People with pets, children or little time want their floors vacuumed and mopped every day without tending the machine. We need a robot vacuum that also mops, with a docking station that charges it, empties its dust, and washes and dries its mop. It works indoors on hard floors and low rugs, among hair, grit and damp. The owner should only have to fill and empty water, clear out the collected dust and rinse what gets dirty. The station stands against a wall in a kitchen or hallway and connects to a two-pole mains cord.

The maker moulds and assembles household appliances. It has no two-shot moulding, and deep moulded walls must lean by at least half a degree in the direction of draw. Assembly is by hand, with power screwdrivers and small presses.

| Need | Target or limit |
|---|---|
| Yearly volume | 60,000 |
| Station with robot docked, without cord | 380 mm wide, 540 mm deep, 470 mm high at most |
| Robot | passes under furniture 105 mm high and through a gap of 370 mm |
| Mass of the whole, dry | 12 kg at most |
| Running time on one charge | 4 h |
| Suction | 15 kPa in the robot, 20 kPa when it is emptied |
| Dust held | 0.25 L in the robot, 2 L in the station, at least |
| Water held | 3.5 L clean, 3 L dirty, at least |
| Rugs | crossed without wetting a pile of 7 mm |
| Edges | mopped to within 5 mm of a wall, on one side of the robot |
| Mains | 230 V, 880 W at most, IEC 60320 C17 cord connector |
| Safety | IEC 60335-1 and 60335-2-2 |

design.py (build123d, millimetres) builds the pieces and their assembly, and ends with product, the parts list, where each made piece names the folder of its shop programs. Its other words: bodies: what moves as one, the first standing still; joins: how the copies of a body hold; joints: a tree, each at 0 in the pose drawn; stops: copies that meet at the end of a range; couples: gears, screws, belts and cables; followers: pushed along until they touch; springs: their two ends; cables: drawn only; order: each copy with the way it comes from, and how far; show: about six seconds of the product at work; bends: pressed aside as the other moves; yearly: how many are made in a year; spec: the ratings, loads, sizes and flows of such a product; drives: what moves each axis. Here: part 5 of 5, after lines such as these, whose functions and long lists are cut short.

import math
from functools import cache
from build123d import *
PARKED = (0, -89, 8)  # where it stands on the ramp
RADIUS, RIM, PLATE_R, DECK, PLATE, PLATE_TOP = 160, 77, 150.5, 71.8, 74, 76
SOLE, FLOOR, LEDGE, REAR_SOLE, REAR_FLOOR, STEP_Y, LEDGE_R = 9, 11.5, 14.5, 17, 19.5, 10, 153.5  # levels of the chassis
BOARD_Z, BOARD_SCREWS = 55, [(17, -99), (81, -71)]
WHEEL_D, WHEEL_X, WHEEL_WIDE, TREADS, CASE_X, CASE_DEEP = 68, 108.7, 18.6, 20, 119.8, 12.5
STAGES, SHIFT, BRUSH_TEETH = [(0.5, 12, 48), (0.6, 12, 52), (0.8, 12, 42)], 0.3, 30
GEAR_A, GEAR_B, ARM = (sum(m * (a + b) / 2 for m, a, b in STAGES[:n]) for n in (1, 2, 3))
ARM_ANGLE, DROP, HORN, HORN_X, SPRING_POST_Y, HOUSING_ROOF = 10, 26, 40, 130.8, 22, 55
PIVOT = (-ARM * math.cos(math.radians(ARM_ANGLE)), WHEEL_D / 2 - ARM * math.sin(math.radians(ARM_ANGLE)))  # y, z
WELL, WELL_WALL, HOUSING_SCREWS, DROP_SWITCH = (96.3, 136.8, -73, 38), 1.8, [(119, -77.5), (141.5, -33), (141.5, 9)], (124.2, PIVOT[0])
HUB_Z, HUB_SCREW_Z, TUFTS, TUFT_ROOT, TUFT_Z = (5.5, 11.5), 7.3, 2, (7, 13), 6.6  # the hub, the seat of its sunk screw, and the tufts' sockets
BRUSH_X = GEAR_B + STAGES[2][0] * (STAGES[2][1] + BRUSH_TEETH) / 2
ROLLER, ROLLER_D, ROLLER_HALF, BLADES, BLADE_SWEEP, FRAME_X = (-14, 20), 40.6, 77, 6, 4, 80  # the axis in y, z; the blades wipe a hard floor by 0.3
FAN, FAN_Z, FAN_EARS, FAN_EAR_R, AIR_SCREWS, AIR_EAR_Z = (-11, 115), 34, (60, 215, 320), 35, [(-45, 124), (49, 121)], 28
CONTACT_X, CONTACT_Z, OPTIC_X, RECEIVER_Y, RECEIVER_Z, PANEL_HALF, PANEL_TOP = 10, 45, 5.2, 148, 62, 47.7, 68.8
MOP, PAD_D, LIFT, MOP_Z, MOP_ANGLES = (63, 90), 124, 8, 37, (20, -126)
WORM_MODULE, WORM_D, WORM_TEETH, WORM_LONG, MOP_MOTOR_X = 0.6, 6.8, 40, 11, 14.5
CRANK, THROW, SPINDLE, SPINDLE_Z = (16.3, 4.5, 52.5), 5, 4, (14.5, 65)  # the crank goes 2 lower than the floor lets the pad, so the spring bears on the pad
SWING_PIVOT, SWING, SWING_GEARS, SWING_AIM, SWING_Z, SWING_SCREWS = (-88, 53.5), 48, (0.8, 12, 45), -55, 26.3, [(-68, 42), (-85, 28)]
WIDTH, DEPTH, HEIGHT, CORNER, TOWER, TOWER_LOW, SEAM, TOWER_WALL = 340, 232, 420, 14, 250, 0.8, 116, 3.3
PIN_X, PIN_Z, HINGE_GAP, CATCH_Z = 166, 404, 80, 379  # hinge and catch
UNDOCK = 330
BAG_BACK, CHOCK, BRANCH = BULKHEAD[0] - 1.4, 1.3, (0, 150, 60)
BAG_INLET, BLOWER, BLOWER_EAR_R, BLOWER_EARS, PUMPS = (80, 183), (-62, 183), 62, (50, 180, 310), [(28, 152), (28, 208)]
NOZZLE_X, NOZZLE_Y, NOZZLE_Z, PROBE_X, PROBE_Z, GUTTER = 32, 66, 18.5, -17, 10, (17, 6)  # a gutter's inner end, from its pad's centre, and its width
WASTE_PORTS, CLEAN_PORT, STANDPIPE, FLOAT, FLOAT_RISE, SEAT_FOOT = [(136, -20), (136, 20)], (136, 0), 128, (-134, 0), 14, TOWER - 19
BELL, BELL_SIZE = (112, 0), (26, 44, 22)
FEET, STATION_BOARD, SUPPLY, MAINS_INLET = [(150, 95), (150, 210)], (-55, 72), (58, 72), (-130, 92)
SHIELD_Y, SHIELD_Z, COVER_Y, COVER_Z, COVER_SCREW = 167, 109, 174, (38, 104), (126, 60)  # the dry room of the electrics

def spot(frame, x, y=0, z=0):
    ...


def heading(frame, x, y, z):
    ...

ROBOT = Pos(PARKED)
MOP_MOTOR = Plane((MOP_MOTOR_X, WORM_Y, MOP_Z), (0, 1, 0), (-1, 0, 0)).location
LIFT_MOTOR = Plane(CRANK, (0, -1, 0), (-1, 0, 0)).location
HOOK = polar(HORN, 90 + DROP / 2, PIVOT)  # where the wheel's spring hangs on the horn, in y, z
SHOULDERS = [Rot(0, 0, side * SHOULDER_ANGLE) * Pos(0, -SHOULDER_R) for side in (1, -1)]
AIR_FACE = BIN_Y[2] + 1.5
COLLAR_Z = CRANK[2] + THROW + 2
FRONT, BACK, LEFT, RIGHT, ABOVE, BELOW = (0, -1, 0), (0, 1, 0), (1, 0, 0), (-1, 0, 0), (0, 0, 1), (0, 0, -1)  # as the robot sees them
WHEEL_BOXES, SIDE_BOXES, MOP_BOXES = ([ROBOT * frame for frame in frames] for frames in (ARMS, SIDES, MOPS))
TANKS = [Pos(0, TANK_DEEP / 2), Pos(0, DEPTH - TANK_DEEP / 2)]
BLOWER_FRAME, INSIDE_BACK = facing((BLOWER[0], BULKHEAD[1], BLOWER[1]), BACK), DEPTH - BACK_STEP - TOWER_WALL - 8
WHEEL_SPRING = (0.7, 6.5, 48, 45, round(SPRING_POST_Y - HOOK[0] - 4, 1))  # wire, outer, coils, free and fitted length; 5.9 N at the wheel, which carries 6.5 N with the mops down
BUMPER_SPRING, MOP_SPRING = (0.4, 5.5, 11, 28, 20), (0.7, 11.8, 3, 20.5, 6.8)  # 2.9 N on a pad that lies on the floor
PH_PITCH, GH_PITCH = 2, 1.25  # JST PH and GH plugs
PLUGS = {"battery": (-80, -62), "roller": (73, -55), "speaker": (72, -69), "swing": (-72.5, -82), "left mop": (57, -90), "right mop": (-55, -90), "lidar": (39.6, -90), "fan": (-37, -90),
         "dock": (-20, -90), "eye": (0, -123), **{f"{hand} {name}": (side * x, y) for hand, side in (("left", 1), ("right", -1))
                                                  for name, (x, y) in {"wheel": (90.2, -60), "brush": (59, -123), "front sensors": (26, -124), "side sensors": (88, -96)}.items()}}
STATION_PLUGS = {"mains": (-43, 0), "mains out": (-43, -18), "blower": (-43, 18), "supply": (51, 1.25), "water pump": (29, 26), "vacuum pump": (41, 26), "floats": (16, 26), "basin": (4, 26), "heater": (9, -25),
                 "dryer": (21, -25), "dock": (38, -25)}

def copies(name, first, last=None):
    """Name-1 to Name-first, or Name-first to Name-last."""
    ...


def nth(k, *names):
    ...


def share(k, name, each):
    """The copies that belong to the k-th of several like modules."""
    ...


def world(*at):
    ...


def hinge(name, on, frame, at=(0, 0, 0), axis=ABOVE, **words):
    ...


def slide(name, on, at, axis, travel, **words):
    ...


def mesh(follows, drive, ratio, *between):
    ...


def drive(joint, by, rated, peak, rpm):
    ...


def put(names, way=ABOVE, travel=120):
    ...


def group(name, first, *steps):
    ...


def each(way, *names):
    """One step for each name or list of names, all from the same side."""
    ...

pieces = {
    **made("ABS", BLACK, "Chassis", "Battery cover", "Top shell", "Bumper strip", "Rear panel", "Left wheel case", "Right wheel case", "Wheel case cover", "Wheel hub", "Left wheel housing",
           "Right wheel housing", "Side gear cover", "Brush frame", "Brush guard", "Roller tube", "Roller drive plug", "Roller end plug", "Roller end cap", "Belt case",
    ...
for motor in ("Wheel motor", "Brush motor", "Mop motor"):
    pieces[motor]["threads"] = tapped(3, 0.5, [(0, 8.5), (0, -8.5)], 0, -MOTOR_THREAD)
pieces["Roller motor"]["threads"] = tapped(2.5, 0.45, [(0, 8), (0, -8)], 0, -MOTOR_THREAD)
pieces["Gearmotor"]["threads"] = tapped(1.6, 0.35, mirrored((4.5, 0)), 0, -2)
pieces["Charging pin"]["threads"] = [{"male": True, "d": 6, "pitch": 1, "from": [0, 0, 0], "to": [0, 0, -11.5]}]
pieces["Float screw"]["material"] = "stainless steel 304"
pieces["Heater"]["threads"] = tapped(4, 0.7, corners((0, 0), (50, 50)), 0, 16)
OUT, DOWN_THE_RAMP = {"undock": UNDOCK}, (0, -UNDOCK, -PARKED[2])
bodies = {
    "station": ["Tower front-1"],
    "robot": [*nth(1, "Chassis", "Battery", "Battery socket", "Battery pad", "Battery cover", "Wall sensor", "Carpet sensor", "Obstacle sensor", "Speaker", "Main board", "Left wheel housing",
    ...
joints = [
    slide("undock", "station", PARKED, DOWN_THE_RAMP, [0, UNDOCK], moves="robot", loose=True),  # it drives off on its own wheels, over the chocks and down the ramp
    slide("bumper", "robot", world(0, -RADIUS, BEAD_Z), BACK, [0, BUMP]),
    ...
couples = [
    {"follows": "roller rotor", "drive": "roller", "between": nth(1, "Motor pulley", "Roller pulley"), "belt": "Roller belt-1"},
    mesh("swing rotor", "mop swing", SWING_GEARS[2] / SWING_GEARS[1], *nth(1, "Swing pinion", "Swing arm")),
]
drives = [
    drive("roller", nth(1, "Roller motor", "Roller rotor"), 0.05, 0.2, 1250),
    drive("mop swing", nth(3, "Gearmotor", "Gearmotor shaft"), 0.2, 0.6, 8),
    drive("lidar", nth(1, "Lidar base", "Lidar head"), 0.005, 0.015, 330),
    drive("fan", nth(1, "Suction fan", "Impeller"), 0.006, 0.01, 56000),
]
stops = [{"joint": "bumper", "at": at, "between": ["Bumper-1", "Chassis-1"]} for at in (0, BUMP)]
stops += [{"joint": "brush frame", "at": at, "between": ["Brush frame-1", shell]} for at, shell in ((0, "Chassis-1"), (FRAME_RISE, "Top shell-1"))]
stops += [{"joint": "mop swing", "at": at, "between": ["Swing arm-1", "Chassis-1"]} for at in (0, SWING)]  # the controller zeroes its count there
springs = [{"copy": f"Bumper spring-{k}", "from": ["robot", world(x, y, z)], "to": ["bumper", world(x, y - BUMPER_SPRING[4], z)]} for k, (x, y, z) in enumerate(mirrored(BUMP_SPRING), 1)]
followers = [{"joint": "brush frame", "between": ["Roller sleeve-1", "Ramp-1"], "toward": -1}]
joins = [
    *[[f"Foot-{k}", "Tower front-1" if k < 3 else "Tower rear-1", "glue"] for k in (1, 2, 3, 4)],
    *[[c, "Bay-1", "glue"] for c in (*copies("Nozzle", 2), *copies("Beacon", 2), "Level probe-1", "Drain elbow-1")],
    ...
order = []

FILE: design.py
for k, (hand, side) in enumerate((("left", 1), ("right", -1)), 1):
    arm, wheel, brush, mop = (f"{hand} {part}" for part in ("arm", "wheel", "brush", "mop"))
    case, housing, carrier = f"{hand.title()} wheel case-1", f"{hand.title()} wheel housing-1", ("robot", "mop swing")[k - 1]
    wheel_box, side_box, mop_box = WHEEL_BOXES[k - 1], SIDE_BOXES[k - 1], MOP_BOXES[k - 1]
    out, inboard, along = (side, 0, 0), (-side, 0, 0), heading(mop_box, *RIGHT)

    # the sprung arm with its wheel, and the side brush: three spur stages each
    bodies[arm] = [case, *nth(k, "Wheel case cover", "Wheel motor"), *share(k, "Case screw", 3), *share(k, "Motor screw", 2), *share(k, "Gear pin", 2), *share(k, "Axle bush", 2)]
    bodies[wheel] = nth(k, "Axle gear", "Wheel axle", "Wheel hub", "Tyre")
    bodies[brush] = [*nth(k, "Brush gear", "Brush hub", "Brush screw"), *share(k, "Bristle tuft", TUFTS)]
    joints += [hinge(arm, "robot", ROBOT, (side * CASE_X, *PIVOT), RIGHT, range=[0, DROP], after=OUT, lifted=True), hinge(wheel, arm, wheel_box, (ARM, 0, -6)), hinge(brush, "robot", side_box, (BRUSH_X, 0, -3))]
    for axis, on, frame, n, last, count, rotor in ((wheel, arm, wheel_box, k, "Axle gear", STAGES[2][2], f"Wheel rotor-{k}"), (brush, "robot", side_box, k + 2, "Brush gear", BRUSH_TEETH, f"Brush rotor-{k}")):
        pinion, first, second = nth(n, "Motor pinion", "First gear", "Second gear")
        bodies |= {f"{axis} rotor": [rotor, pinion], f"{axis} first gear": [first], f"{axis} second gear": [second]}
        joints += [hinge(f"{axis} {part}", on, frame, (x, 0, 6)) for part, x in (("rotor", 0), ("first gear", GEAR_A), ("second gear", GEAR_B))]
        couples += [mesh(f"{axis} second gear", axis, -count / STAGES[2][1], second, f"{last}-{k}"), mesh(f"{axis} first gear", f"{axis} second gear", -STAGES[1][2] / STAGES[1][1], first, second),
                    mesh(f"{axis} rotor", f"{axis} first gear", -STAGES[0][2] / STAGES[0][1], pinion, first)]
        joins.append([pinion, rotor, "press"])  # on the knurl, with the shaft's rear end on an anvil
        joins += [[pin, case if axis == wheel else f"Side gear case-{k}", "press"] for pin in share(n, "Gear pin", 2)]
    drives += [drive(wheel, nth(k, "Wheel motor", "Wheel rotor"), 0.2, 0.7, 85), drive(brush, nth(k, "Brush motor", "Brush rotor"), 0.03, 0.12, 180)]
    bodies[f"{hand} drop switch"] = [f"Drop plunger-{k}"]
    joints.append(slide(f"{hand} drop switch", "robot", world(side * DROP_SWITCH[0], DROP_SWITCH[1], HOUSING_ROOF + 4), ABOVE, [-1, 0]))
    followers.append({"joint": f"{hand} drop switch", "between": [f"Drop plunger-{k}", case], "toward": -1})
    stops += [{"joint": arm, "at": at, "between": [case, housing]} for at in (0, DROP)]
    springs.append({"copy": f"Wheel spring-{k}", "from": ["robot", world(side * HORN_X, SPRING_POST_Y, HOOK[1])], "to": [arm, world(side * HORN_X, SPRING_POST_Y - WHEEL_SPRING[4], HOOK[1])]})
    joins += [*[[bush, case, "press"] for bush in share(k, "Axle bush", 2)], *[[tuft, f"Brush hub-{k}", "glue"] for tuft in share(k, "Bristle tuft", TUFTS)], [f"Drop switch-{k}", housing, "glue"],
              *[[*nth(k, a, b), "press"] for a, b in (("Axle gear", "Wheel axle"), ("Wheel hub", "Wheel axle"), ("Tyre", "Wheel hub"))]]
    order += [
        group(wheel, f"Wheel hub-{k}", put(f"Tyre-{k}", inboard)),
        group(arm, case, put(f"Axle bush-{2 * k}", inboard), put(nth(k, "Wheel motor", "Wheel rotor"), inboard),
              *each(out, f"Axle bush-{2 * k - 1}", share(k, "Motor screw", 2), f"Motor pinion-{k}", share(k, "Gear pin", 2), *nth(k, "First gear", "Axle gear", "Wheel axle", "Second gear")),
              put(f"@{wheel}", inboard), *each(out, f"Wheel case cover-{k}", share(k, "Case screw", 3))),
        group(f"{brush} motor", f"Side gear cover-{k}", put(nth(k, "Brush motor", "Brush rotor")), *each(BELOW, share(k + 2, "Motor screw", 2), f"Motor pinion-{k + 2}")),
        group(f"{brush} gears", f"Side gear case-{k}", *each(ABOVE, share(k + 2, "Gear pin", 2), f"First gear-{k + 2}", f"Brush gear-{k}", f"Second gear-{k + 2}", f"@{brush} motor")),
        group(brush, f"Brush hub-{k}", put(share(k, "Bristle tuft", TUFTS))),
    ]

    # the mop: a worm turns it, a crank lifts it against its spring
    bodies[carrier] += [*nth(k, "Mop case", "Mop cover", "Lip seal", "Mop motor", "Motor plate", "Worm bearing outer", "Mop spring", "Gearmotor", "Lift cap"),
                        *share(k, "Motor plate screw", 2), *share(k, "Mop screw", 3), *share(k, "Mop bush", 2), *share(k, "Cap screw", 2)]
    bodies |= {mop: [f"Worm wheel-{k}"], f"{mop} rotor": nth(k, "Mop rotor", "Worm", "Worm bearing inner"), f"{mop} crank": nth(k, "Gearmotor shaft", "Lift crank"),
               f"{mop} lift": nth(k, "Mop spindle", "Key sleeve", "Lift collar", "Thrust washer", "Mop plate", "Mop magnet", "Hook disc", "Loop disc", "Mop pad")}
    joints += [hinge(mop, carrier, mop_box, (0, 0, MOP_Z)), hinge(f"{mop} rotor", carrier, mop_box * MOP_MOTOR), hinge(f"{mop} crank", carrier, mop_box * LIFT_MOTOR, axis=BELOW, range=[0, 180], after=OUT, lifted=True),
               slide(f"{mop} lift", mop, spot(mop_box, 0, 0, MOP_Z), ABOVE, [-2 * THROW, 0])]
    couples.append(mesh(mop, f"{mop} rotor", 1 / WORM_TEETH, *nth(k, "Worm wheel", "Worm")))
    followers.append({"joint": f"{mop} lift", "between": nth(k, "Lift collar", "Lift crank"), "toward": -1})
    drives += [drive(f"{mop} rotor", nth(k, "Mop motor", "Mop rotor"), 0.007, 0.022, 170 * WORM_TEETH),  # at the worm; the pad gets 0.13 N m at 170 rpm
               drive(f"{mop} crank", nth(k, "Gearmotor", "Gearmotor shaft"), 0.06, 0.18, 30)]
    springs.append({"copy": f"Mop spring-{k}", "from": [f"{mop} lift", spot(mop_box, 0, 0, COLLAR_Z + 2.5)], "to": [carrier, spot(mop_box, 0, 0, COLLAR_Z + 2.5 + MOP_SPRING[4])]})
    stops += [{"joint": f"{mop} crank", "at": at, "between": nth(k, "Lift crank", stop)} for at, stop in ((0, "Lift cap"), (180, "Mop cover"))]
    joins += [[f"Mop bush-{2 * k - 1}", f"Mop case-{k}", "press"], [f"Mop bush-{2 * k}", f"Mop cover-{k}", "press"],
              *[[*nth(k, a, b), how] for a, b, how in (("Lip seal", "Mop case", "press"), ("Worm", "Mop rotor", "press"), ("Lift collar", "Mop spindle", "glue"), ("Lift crank", "Gearmotor shaft", "press"),
                                                       ("Worm bearing inner", "Mop rotor", "press"), ("Key sleeve", "Mop spindle", "glue"), ("Mop magnet", "Mop plate", "glue"), ("Mop magnet", "Mop spindle", "magnet"),
                                                       ("Hook disc", "Mop plate", "glue"), ("Mop pad", "Loop disc", "sew"))],
              [*nth(k, "Loop disc", "Hook disc"), "glue"]]  # hooks in loops, which peel apart by hand
    order += [
        group(f"{mop} motor", nth(k, "Mop motor", "Mop rotor"), *each(along, f"Motor plate-{k}", share(k, "Motor plate screw", 2), f"Worm-{k}", nth(k, "Worm bearing inner", "Worm bearing outer"))),
        group(f"{mop} cover", f"Mop cover-{k}", put(f"Mop bush-{2 * k}", BELOW)),
        group(f"{mop} crank", nth(k, "Gearmotor", "Gearmotor shaft"), put(f"Lift crank-{k}", along)),
        group(f"{mop} spindle", f"Mop spindle-{k}", *each(ABOVE, *nth(k, "Key sleeve", "Lift collar"))),
        group(mop, f"Mop case-{k}", put(f"Lip seal-{k}", BELOW), *each(ABOVE, f"Mop bush-{2 * k - 1}", f"@{mop} motor", f"Worm wheel-{k}", f"@{mop} cover", f"@{mop} crank", f"@{mop} spindle",
                                                                       *nth(k, "Thrust washer", "Mop spring", "Lift cap"), share(k, "Cap screw", 2))),
        group(f"{mop} pad", f"Mop pad-{k}", put(f"Loop disc-{k}")),
        group(f"{mop} plate", f"Mop plate-{k}", *each(BELOW, *nth(k, "Mop magnet", "Hook disc"), f"@{mop} pad")),
    ]
    joins += [[f"Side window-{k}", "Bumper-1", "glue"], [f"Pump cradle-{k}", "Tower front-1", "press"], [f"Dock receiver-{k}", "Rear panel-1", "glue"], [f"Hose clip-{k}", "Water pump-1", "clamp"],
              [f"Charging plate-{k}", "Rear panel-1", "press"]]  # pressed on two pegs, whose ends are then melted flat

order.append(group("waste float", "Waste float-1", put("Float magnet-1", BELOW)))
for k, (kind, frame) in enumerate(zip(("waste", "clean"), TANKS), 1):
    vessel, lid, latch, level = (f"{kind} {part}" for part in ("tank", "lid", "latch", "float"))
    body = f"{kind.title()} tank-1"
    floating, fittings = (nth(1, "Waste float", "Float magnet"), nth(1, "Splash trap", "Inlet valve", "Light strip")) if k == 1 else (["Float-1"], nth(1, "Float washer", "Float screw", "Pickup elbow", "Strainer"))
    beneath = [] if k == 1 else ["Outlet valve-1"]
    bodies |= {vessel: [body, f"Hinge pin-{k}", *fittings, *beneath], lid: nth(k, "Tank lid", "Grip cup", "Lid seal"), latch: nth(k, "Tank latch", "Latch pin"), level: floating}
    joints += [slide(vessel, "station", spot(frame, 0, 0, TOWER), ABOVE, [0, 40], loose=True),
               hinge(latch, lid, frame, (PIN_X, 0, PIN_Z), FRONT, range=[0, 54], holds_by="hand"),  # shut, the lid's seal presses its hook under the catch with 20 N; open, it swings freely
               hinge(lid, vessel, frame, (-PIN_X, 0, PIN_Z), FRONT, range=[0, 108], after={latch: 30}, holds_by="hand"),
               slide(level, vessel, spot(frame, *(BELL, FLOAT)[k - 1], TOWER + 9), ABOVE, [0, FLOAT_RISE], holds_by="load")]
    joins += [[f"Hinge pin-{k}", body, "press"], [*nth(k, "Latch pin", "Tank latch"), "press"], [*nth(k, "Lid seal", "Tank lid"), "press"], [*nth(k, "Grip cup", "Tank lid"), "glue"]]
    order += [group(lid, f"Tank lid-{k}", put(nth(k, "Grip cup", "Lid seal"), BELOW), put(f"Tank latch-{k}", LEFT), put(f"Latch pin-{k}", BACK)),
              group(vessel, body, put(("@waste float", "Float-1")[k - 1], ABOVE, 160), *each(ABOVE, *fittings), *each(BELOW, *beneath),
                    {"put": [f"@{lid}"], "path": [[4.2, 0, 0], [0, 0, 80]]}, {"put": [f"Hinge pin-{k}"], "path": [[0, 26.4, 0], [-40, 0, 0]]})]

order += [
    # the robot
    group("caster", "Caster yoke-1", put("Caster roller-1", BELOW), put("Caster pin-1", LEFT)),
    group("roller drive", "Belt case-1", put(nth(1, "Roller motor", "Roller rotor"), RIGHT),
          *each(LEFT, copies("Roller motor screw", 2), nth(1, "Pulley bearing outer", "Pulley bearing inner"), *nth(1, "Roller pulley", "Motor pulley", "Roller belt", "Belt cover"))),
    group("brush frame", "Brush frame-1", *each(LEFT, "@roller drive", copies("Belt case screw", 2)), put("Inlet bellows-1")),
    group("brush guard", "Brush guard-1", put("Squeegee-1", BACK)),
    group("battery cover", "Battery cover-1", put("Battery pad-1")),
    group("roller", "Roller tube-1", *each(LEFT, *nth(1, "Roller sleeve", "Roller drive plug")),
          *each(RIGHT, *nth(1, "Roller end plug", "Roller pin"), nth(1, "End bearing inner", "End bearing outer"), "Roller end cap-1")),
    group("swing drive", "Swing bracket-1", put(nth(3, "Gearmotor", "Gearmotor shaft")), *each(BELOW, copies("Gearmotor screw", 2), "Swing pinion-1")),
    group("air duct", "Air duct-1", put("Bin gasket-1", FRONT), *each(ABOVE, "Fan seat-1", nth(1, "Suction fan", "Impeller"), copies("Fan screw", 3))),
    group("rear panel", "Rear panel-1", put(copies("Charging plate", 2), BACK), put(copies("Dock receiver", 2), FRONT)),
    group("bumper", "Bumper-1", *each(FRONT, *nth(1, "Front window", "Window trim")), put("Side window-1", RIGHT, 60), put("Side window-2", LEFT, 60)),
    group("top shell", "Top shell-1", *each(ABOVE, copies("Shell magnet", 4), *nth(1, "Button pad", "Front panel")),
          *each(BELOW, "Turret guard-1", nth(1, "Lidar base", "Lidar head"), copies("Lidar screw", 4))),
    group("filter", "Filter-1", put("Filter gasket-1", BACK)),
    group("bin", "Bin-1", *each(BACK, *nth(1, "Emptying flap", "Flap plate")), *each(ABOVE, "@filter", "Bin lid-1")),
    group("rear lid", "Rear lid-1", put(copies("Lid magnet", 4), BELOW)),
    group("robot", "Chassis-1", put("@caster", BELOW),
          *each(ABOVE, *nth(1, "Pivot washer", "Pivot screw"), [*copies("Cliff sensor", 6), *copies("Bumper switch", 2), *nth(1, "Wall sensor", "Carpet sensor", "Speaker")], "Obstacle sensor-1",
                copies("Sensor screw", 2), "Battery socket-1", copies("Socket screw", 2),
                "@left arm", "@right arm", nth(1, "Left wheel housing", "Right wheel housing"), copies("Housing screw", 6), *[nth(k, "Drop switch", "Drop plunger") for k in (1, 2)], copies("Wheel spring", 2),
                "@left brush gears", "@right brush gears", copies("Side gear screw", 6), "@brush frame", copies("Frame clamp", 2), copies("Frame screw", 4), "Swing arm-1", *nth(2, "Pivot washer", "Pivot screw"), "@swing drive",
                copies("Bracket screw", 2), "@left mop", "@right mop", copies("Mop screw", 6), "Floor gasket-1", "@air duct", copies("Air duct screw", 2), "@rear panel", "Main board-1", copies("Board screw", 4),
                "@bumper", copies("Bumper spring", 2), "@top shell"),
          *each(BELOW, copies("Shell screw", 6), "Bumper strip-1", copies("Strip screw", 4), "Battery-1", "@battery cover", copies("Battery screw", 2)),
          {"put": ["@roller"], "path": [[-4.4, 0, 0], [0, 0, -60]]},
          *each(BELOW, "@brush guard", "@left brush", "@right brush", copies("Brush screw", 2), "@left mop plate", "@right mop plate"), *each(ABOVE, "@bin", "@rear lid")),
    # the station
    group("dryer", "Dryer duct-1", put("Heater-1", FRONT), *each(BACK, "Dryer fan-1", copies("Heater screw", 2))),
    group("bay", "Bay-1", put(["Drain elbow-1", "Level probe-1", *copies("Nozzle", 2), *copies("Charging pin", 2)], FRONT), put("Ramp-1", BELOW),
          *each(BACK, copies("Ramp screw", 2), [*copies("Contact nut", 2), *copies("Beacon", 2)], "@dryer", copies("Dryer screw", 3))),
    group("bag box", "Bag box-1", *each(FRONT, copies("Box magnet", 4), "Bag gasket-1"), put(nth(1, "Blower gasket", "Spigot gasket"), BACK)),
    group("dust duct", "Dust duct base-1", put("Dust duct cover-1", BACK)),
    group("blower", "Blower-1", put("Blower seat-1", FRONT), *each(BACK, *nth(1, "Blower buffer", "Blower cup"))),
    group("tower rear", "Tower rear-1", *each(FRONT, nth(1, "Station board", "Power supply"), copies("Electrics screw", 8)), put("Mains inlet-1", BACK), put(copies("Foot", 3, 4), BELOW),
          *each(FRONT, "Electrics cover-1", copies("Cover screw", 2)), put("Tank seat-3"), {"put": ["Hall switch-2", "Seat elbow-2"], "path": [[0, 0, -22], [0, -100, 0]]}),
    group("silver panel", "Silver panel-1", put(copies("Panel magnet", 4), BACK)),
    {"put": ["Tower front-1"]},
    put(copies("Foot", 2), BELOW), put(copies("Tank seat", 2)), {"put": ["Hall switch-1", "Waste elbow-1", "Seat elbow-1"], "path": [[0, 0, -22], [0, -120, 0]]},
    *each(FRONT, "@bag box", copies("Bag box screw", 4)), put("@bay", FRONT, 160),
    *each(BACK, copies("Bay screw", 4), "@dust duct", copies("Duct screw", 3), "@blower", copies("Blower screw", 3), copies("Pump cradle", 2), nth(1, "Water pump", "Vacuum pump"), copies("Hose clip", 2),
          "Hose branch-1", "@tower rear", copies("Tower screw", 4)),
    *each(FRONT, "Port boot-1", "Dust bag-1", "@silver panel"), {"put": ["Wash tray-1"], "path": [[0, 0, 10], [0, -320, 0]]}, *each(ABOVE, "@waste tank", "@clean tank"),
    put("@robot", DOWN_THE_RAMP, UNDOCK),
]


def cable(d, *points, body="station", finish="black rubber"):
    """A cable through points (x, y, z); a fourth entry names another body that holds it there."""
    spots = [Vector(p[:3]) for p in points]
    legs = [(b - a).normalized() for a, b in zip(spots, spots[1:])]
    ways = [legs[0], *[(a + b).normalized() for a, b in zip(legs, legs[1:])], legs[-1]]
    return {"d": d, "finish": finish, "through": [[p[3] if p[3:] else body, p[:3], tuple(way)] for p, way in zip(points, ways)]}


def cores(wide, *points, body="station", single=False):
    """A red and a black lead side by side in this width; from 3 mm they lie in one sheath."""
    whole = cable(wide, *points, body=body)
    if single or wide >= 3:
        return [whole]
    across, leads = Vector(1, 0.2, 0.1), ([], [])
    for on, at, way in whole["through"]:
        across = (across - Vector(way) * across.dot(Vector(way))).normalized()
        for through, side in zip(leads, (1, -1)):
            through.append([on, tuple(Vector(at) + across * side * wide / 4), way])
    return [{"d": wide / 2 - 0.05, "finish": colour, "through": through} for colour, through in zip(("red plastic", "black rubber"), leads)]


def loom(wide, plug, *points, side=1, pins=0, single=False):
    """From a plug of the main board, in the robot's own sizes. pins: how far from the plug's middle it starts."""
    return cores(wide, world(PLUGS[plug][0] + pins, PLUGS[plug][1], BOARD_Z + 7.6), *[(*world(side * x, y, z), *held) for x, y, z, *held in points], body="robot", single=single)


def pinned(wide, plug, pins, *points, side=1):
    """A loom whose red and black lead start on these two pins, given from the plug's middle."""
    (x, y), leads = PLUGS[plug], loom(wide, plug, *points, side=side)
    for wire, (dx, dy) in zip(leads, pins):
        wire["through"][0][1] = world(x + dx, y + dy, BOARD_Z + 6)
    return leads


def sensor_loom(hand, pin, *points, side=1):
    """From a side sensor plug of seven pins: the red lead has this pin, and the black one shares the last."""
    return pinned(1.5, f"{hand} side sensors", [(0, GH_PITCH * (number - 4)) for number in (pin, 7)], *points, side=side)


def lead(wide, plug, *points, pins=0, single=False):
    x, z = STATION_BOARD[0] + STATION_PLUGS[plug][0] + pins, STATION_BOARD[1] + STATION_PLUGS[plug][1]
    return cores(wide, (x, INSIDE_BACK - 8, z), *points, single=single)


def drip_loop(x):
    return [(x, COVER_Y + dy, COVER_Z[0] + dz) for dy, dz in ((7, 5), (3, -7), (-8, -13), (-19, -4))]


def hose(d, *points, body="station"):
    return cable(d, *points, body=body, finish="clear")


# Robot rails: the pack gives 14.4 V (12 to 16.8), 8 A at most, through a fuse, a shunt that reports the whole draw, and the main switch; from it two step-down converters make 5 V and 3.3 V, 2 A each.
#   The charging plates bring 24 V 1.2 A on the "dock" loom to the charger, which feeds the pack ahead of the main switch. That loom also holds the two docking receivers.
#   Wheel motors, 1.3 A at stall: an H-bridge each, with their Hall encoders on the "wheel" looms.
#   Lift and swing gearmotors, 0.4 A: an H-bridge each, pulsed down to 12 V, with their encoders on the "mop" and "swing" looms. They find their zero against hard stops.
#   Roller (3 A), side brushes (0.5 A) and mop motors (1.5 A): a low-side switch, a diode and a shunt that reports a jam, on the "roller", "brush" and "mop" looms.
#     Roller and mops are pulsed slower when the whole draw passes 24.5 W.
#     These run one way. The roller's underside sweeps to the rear, toward the inlet. The right brush's and the right mop's leads are crossed at the motor, so each pair turns opposed.
#   Suction fan, 3.1 A: its own driver, with two supply leads, two returns, and speed and tacho lines on the "fan" loom.
#   Lidar and the speaker's amplifier on 5 V; obstacle, cliff, wall and carpet sensors, bumper and drop switches on 3.3 V. Lidar and obstacle sensor report to the navigation computer, the rest to the controller.
#   There is no stop button as such: a dropped wheel or a cliff switches all bridges off, a dropped wheel also roller, side brushes and mops, and the power key opens the main switch.
# Station rails: 230 V 4 A from the inlet through the board's fuse to the blower's relay and to the supply, which gives 24 V 3.3 A.
#   Pumps (0.25 A), heater (1.25 A), dryer fan and charging pins: a low-side switch each. The heater rests while the blower runs. Two beacons, Hall switches and the basin's probe on 3.3 V.
#   The pins carry only a sensing current until the robot loads them; it asks for emptying, washing and drying by keying that load.
#   The robot carries no water: it comes back to have its pads washed and wetted.
#   The leads leave under the electrics' cover in drip loops, which let the rear half stand 120 off while they are plugged. The lidar's has a loop for the same reason.
# Each loom is drawn as two leads or as one sheath, whatever the number of its cores, and without its plug
BESIDE_BIN = [(-66, -55, 66), (-68, -10, 67), (-68, 45, 67), (-59, 63, 68), (-48, 77, 68.5)]
UNDER_LIDAR = [(47, -74, 62), (38, -56, 57.5), (35.8, -36, 54), (36.5, -20, 53.5), (39, -11.5, 55), (47, -9.6, 55.5), (60, -10, 57), (69, 0, 58), (73, 30, 57), (92, 58, 58)]
LIDAR_LOOP = [(39, -82, 61), (35, -79, 56.5), (20, -77, 55), (-10, -77, 55), (-26, -68, 55), (-26, -55, 55), (-12, -50, 55), (2, -58, 55), (14, -64, 55), (22, -57, 56)]
wiring = [
    cores(3, *[world(*at) for at in ((-80, -48, 61.5), (-79, -38, 61), (-71, -32, 60), (-63.5, -39, 58), (-63.5, -55, 58), (-56, -64.5, 57))], body="robot"),
    loom(2.5, "roller", (60, -50, 64), (46, -50, 62), (40, -45, 57), (39.5, -36.9, 50.6, "brush frame")),
    pinned(1.5, "speaker", [(0, 0), (0, PH_PITCH)], (64, -71, 61), (56, -65, 56.5)),

    pinned(2, "lidar", [(2 * GH_PITCH, 0), (-2 * GH_PITCH, 0)], *LIDAR_LOOP, (22, -51, 57.5)),
    loom(2, "eye", (0, -131, 62), (0, -138, 55)),
    loom(2.5, "left mop", *UNDER_LIDAR, (112, 79, 55), (114, 91, 46.5), pins=-5),
    loom(2, "left mop", *[(x, y, z + 2.3) for x, y, z in UNDER_LIDAR], (104, 88, 62), (102, 107, 57), pins=-1),
    loom(2.5, "right mop", (-68, -72, 67), (-75, -30, 66), (-77, 15, 64), (-81, 38, 65), (-93, 53, 60, "mop swing"), (-103.3, 59.5, 46.5, "mop swing"), pins=-5),
    loom(2, "right mop", (-66, -72, 67), (-72, -30, 66), (-73, 15, 64), (-77, 39, 64), (-84, 52.5, 57, "mop swing"), pins=-1),
    loom(3, "swing", (-79, -45, 66), (-80, 0, 61), (-75, 28.8, 54)),
    loom(3, "fan", (-52, -77, 66), *BESIDE_BIN, (-33, 91, 68.5), (-22, 104, 64.8)),
    *[loom(1.5, "dock", (-48, -80, 67), *[(x - 1, y + 1, z - 2.5 * (y < 70)) for x, y, z in BESIDE_BIN], (-37, 100, 68), (-32, 128, 66), *end, single=end[-1][2] < 60)
      for end in ([(-19, 144, 61), (-10, 151, 53.4)], [(-12, 141, 61), (3, 143, 55.5), (10, 151, 53.4)], *[[(-16, 136, 66), (x - 1, 139, 65), (x, 145, 62)] for x in (OPTIC_X, -OPTIC_X)])],
    loom(1.5, "right front sensors", (-24, -130.5, 58), (-24, -129, 47), (-25, -112, 41), (-30, -95, 32), (-33, -91.5, 18.5)),
    sensor_loom("right", 6, (-102, -81, 64), (-113, -50, 64.5), (-131, -32, 69.3), (-144, -22, 65), (-147, -19, 58)),
    *[wire for hand, side in (("left", 1), ("right", -1)) for wire in (
        loom(2, f"{hand} wheel", (90, -51, 62), (89, -47.3, 55), (87, -50, 46), (83, -58, 39), (81.9, -63, 31), (83, -64, 23.5, f"{hand} arm"), side=side),
        loom(1.5, f"{hand} brush", (58.5, -130, 61.5), (55.5, -134.5, 56), (50.5, -129.5, 52), side=side),
        loom(1.5, f"{hand} front sensors", (26.5, -130.5, 57), (26.5, -131, 40), (26, -131, 17), side=side),
        sensor_loom(hand, 2, (99, -97.5, 58), (105, -94, 40), (109, -99, 23), side=side),
        sensor_loom(hand, 4, (98, -94, 58), (103, -90, 40), (*spot(SHOULDERS[0], 0)[:2], FLOOR + 5.4), side=side),
        sensor_loom(hand, 3, (103, -87, 65), (118, -74, 67.5), (124.2, -60.5, 66.5), side=side),
        sensor_loom(hand, 5, (105, -82, 66), (115, -48, 67.5), (130, -22, 69.3), (141, -2, 62), (146, 19, 43), (146, 29, 25), side=side))],
    *[lead(2.4, "mains", (-100, 184, 74 + way), (-113, 179, 83 + way), (x + 3, 184, 92 + way), (x, 195, 94), single=True) for x, way in ((-137, -1.5), (-123, 1.5))],
    lead(4, "mains out", (-92, 187, 47), (-70, 189, 36), (0, 189, 36), (80, 189, 36), (100, 186, 48), (104, 186, 64), (103, 195, 72)),
    lead(3, "supply", (-3, 186, 72), (4, 181, 72), (11, 185, 72), (13, 195, 72)),
    lead(4, "blower", (-102, 184, 86), (-108, 180, 66), *drip_loop(-110), (-110, 150, 70), (-100, 154, 104), (-72, 163, 118), (-62, 166, 132), (-62, 166, 147)),
    lead(2, "water pump", (-26, 183, 92), *drip_loop(-26), (-23, 146, 80), (-14, 146, 112), (8, 145, 128), (28, 145, 138.5)),
    lead(2, "vacuum pump", (-13, 183, 92), *drip_loop(-11), (-17, 142, 80), (-6, 142, 118), (4, 146, 150), (6, 148, 178), (17, 145, 200)),
    lead(2, "heater", *drip_loop(-46), (-50, 144, 66), (-74, 137, 80), (-84, 120, 80.3), (-84, 108, 80), (-84, 102, 74)),
    lead(2, "dryer", *drip_loop(-34), (-42, 143, 31), (-56, 133, 24)),
    *[lead(1.5, "dock", *drip_loop(-18), (-15, 135, 50), *end, single=end[-1][2] < 60)
      for end in ([(-13, 112, 57), (-10, 91, 53)], [(-3, 112, 59), (10, 91, 53)], *[[(x / 2 - 5, 112, 68), (x, 90, 70)] for x in (OPTIC_X, -OPTIC_X)])],
    lead(1.5, "basin", (-51, 183, 92), *drip_loop(-53), (-38, 138, 24), (-20, 114, 19), (PROBE_X, 88, NOZZLE_Z), pins=PH_PITCH / 2),
    lead(1.5, "floats", (-38, 183, 92), *drip_loop(-30), (-27, 152, 80), (0, 163, 100), (55, 160, 120), (92, 152, 160), (108, 148, 215), (112, 132, 240), (112, 110, 243.4), (112, 62.5, 244.4)),
    lead(1.5, "floats", (-41, 183, 92), *drip_loop(-60), (-100, 158, 60), (-122, 158, 114), (-130, 162, 160), (-134, 172, 220), (-134, 174.5, 242.6)),
]
cables = [
    *sum(wiring, []),
    hose(6, (119, 174.5, 383.5), (104, 174.5, 381), (86, 174.5, 355), (80, 174.5, 300), (80, 174.5, 269), body="clean tank"),
    hose(6, (122, 174.5, 226), (106, 178, 218), (88, 198, 182), (62, 213, 153), (39, 202, 152), (34, 184, 152)),
    hose(6, (22, 184, 152), (19, 200, 152), (2, 209, 146), (-8, 192, 132), (-2, 160, 116), (0, 150, 90), (0, BRANCH[1], BRANCH[2] + 12)),
    *[hose(6, (6 * side, BRANCH[1], BRANCH[2] - 10.4), (16 * side, 148, 32), (29 * side, 124, NOZZLE_Z), (NOZZLE_X * side, 94, NOZZLE_Z)) for side in (1, -1)],
    hose(8, (0, 94, NOZZLE_Z), (2, 122, NOZZLE_Z), (40, 153, 18), (105, 156, 30), (130, 152, 90), (131, 148, 170), (133, 128, 203), (134, 100, 210), (135, 80, 213), (136, 63, 223), (136, 51.5, 226)),
    hose(6, (136, 91.5, 226), (138, 112, 225), (124, 156, 212), (85, 203, 213), (55, 213, 209), (38, 201, 208), (34, 184, 208)),
]

PAD_DOWN = round(math.degrees(math.acos(1 - LIFT / THROW)))
product = {
    "name": "Vacuuming and mopping robot with wash and empty station",
    "yearly": 60000,
    "pieces": pieces, "bodies": bodies, "joins": joins, "joints": joints, "stops": stops, "couples": couples, "followers": followers, "springs": springs, "drives": drives, "cables": cables, "order": order,
    "bends": [*[[tuft, other] for k in (1, 2) for tuft in share(k, "Bristle tuft", TUFTS) for other in nth(1, "Caster roller", "Roller sleeve", "Ramp")],
              ["Inlet bellows-1", "Bin-1"], ["Squeegee-1", "Ramp-1"]],
    "show": [
        {"move": {"left mop crank": PAD_DOWN, "right mop crank": PAD_DOWN, "lidar": 360}, "seconds": 0.7},
        {"move": {"left mop rotor": 360 * WORM_TEETH, "right mop rotor": -360 * WORM_TEETH, "lidar": 720}, "seconds": 0.8, "steady": True},
        {"move": {"left mop crank": 0, "right mop crank": 0, "lidar": 1080}, "seconds": 0.6},
        {"move": {"undock": UNDOCK, "left wheel": 556, "right wheel": -556, "caster roller": -1719, "lidar": 2160, "left brush": -720, "right brush": 720, "roller": 1440, "fan": 1440}, "seconds": 2.4},
        {"move": {"left mop crank": PAD_DOWN, "right mop crank": PAD_DOWN, "mop swing": SWING, "caster": 180, "left mop rotor": 1080 * WORM_TEETH, "right mop rotor": -1080 * WORM_TEETH, "lidar": 3240, "left brush": -1440, "right brush": 1440, "roller": 2880,
                  "fan": 2880}, "seconds": 1.8, "steady": True},
    ],
    "spec": {"size": [WIDTH, DEPTH - PARKED[1] + RADIUS, HEIGHT], "grams": 10480, "volts": 230, "watts": 880, "run_hours": 4, "hot": {"Heater-1": 80},
             "flows": [{"of": "air", "bar": 0.15, "in": world(0, ROLLER[0] + 13, SOLE - 1), "out": world(0, 40, 40), "bore": 8},  # from the floor to the bin
                       {"of": "air", "bar": 0.15, "in": world(-11, AIR_FACE + 5, 45), "out": world(*FAN, FAN_Z + 1), "bore": 8},  # from the filter to the fan
                       {"of": "air", "bar": 0.2, "in": world(32.5, AIR_FACE + 8, 42), "out": [BAG_INLET[0], 60, BAG_INLET[1]], "bore": 14}]},  # from the bin's flap to the bag
}
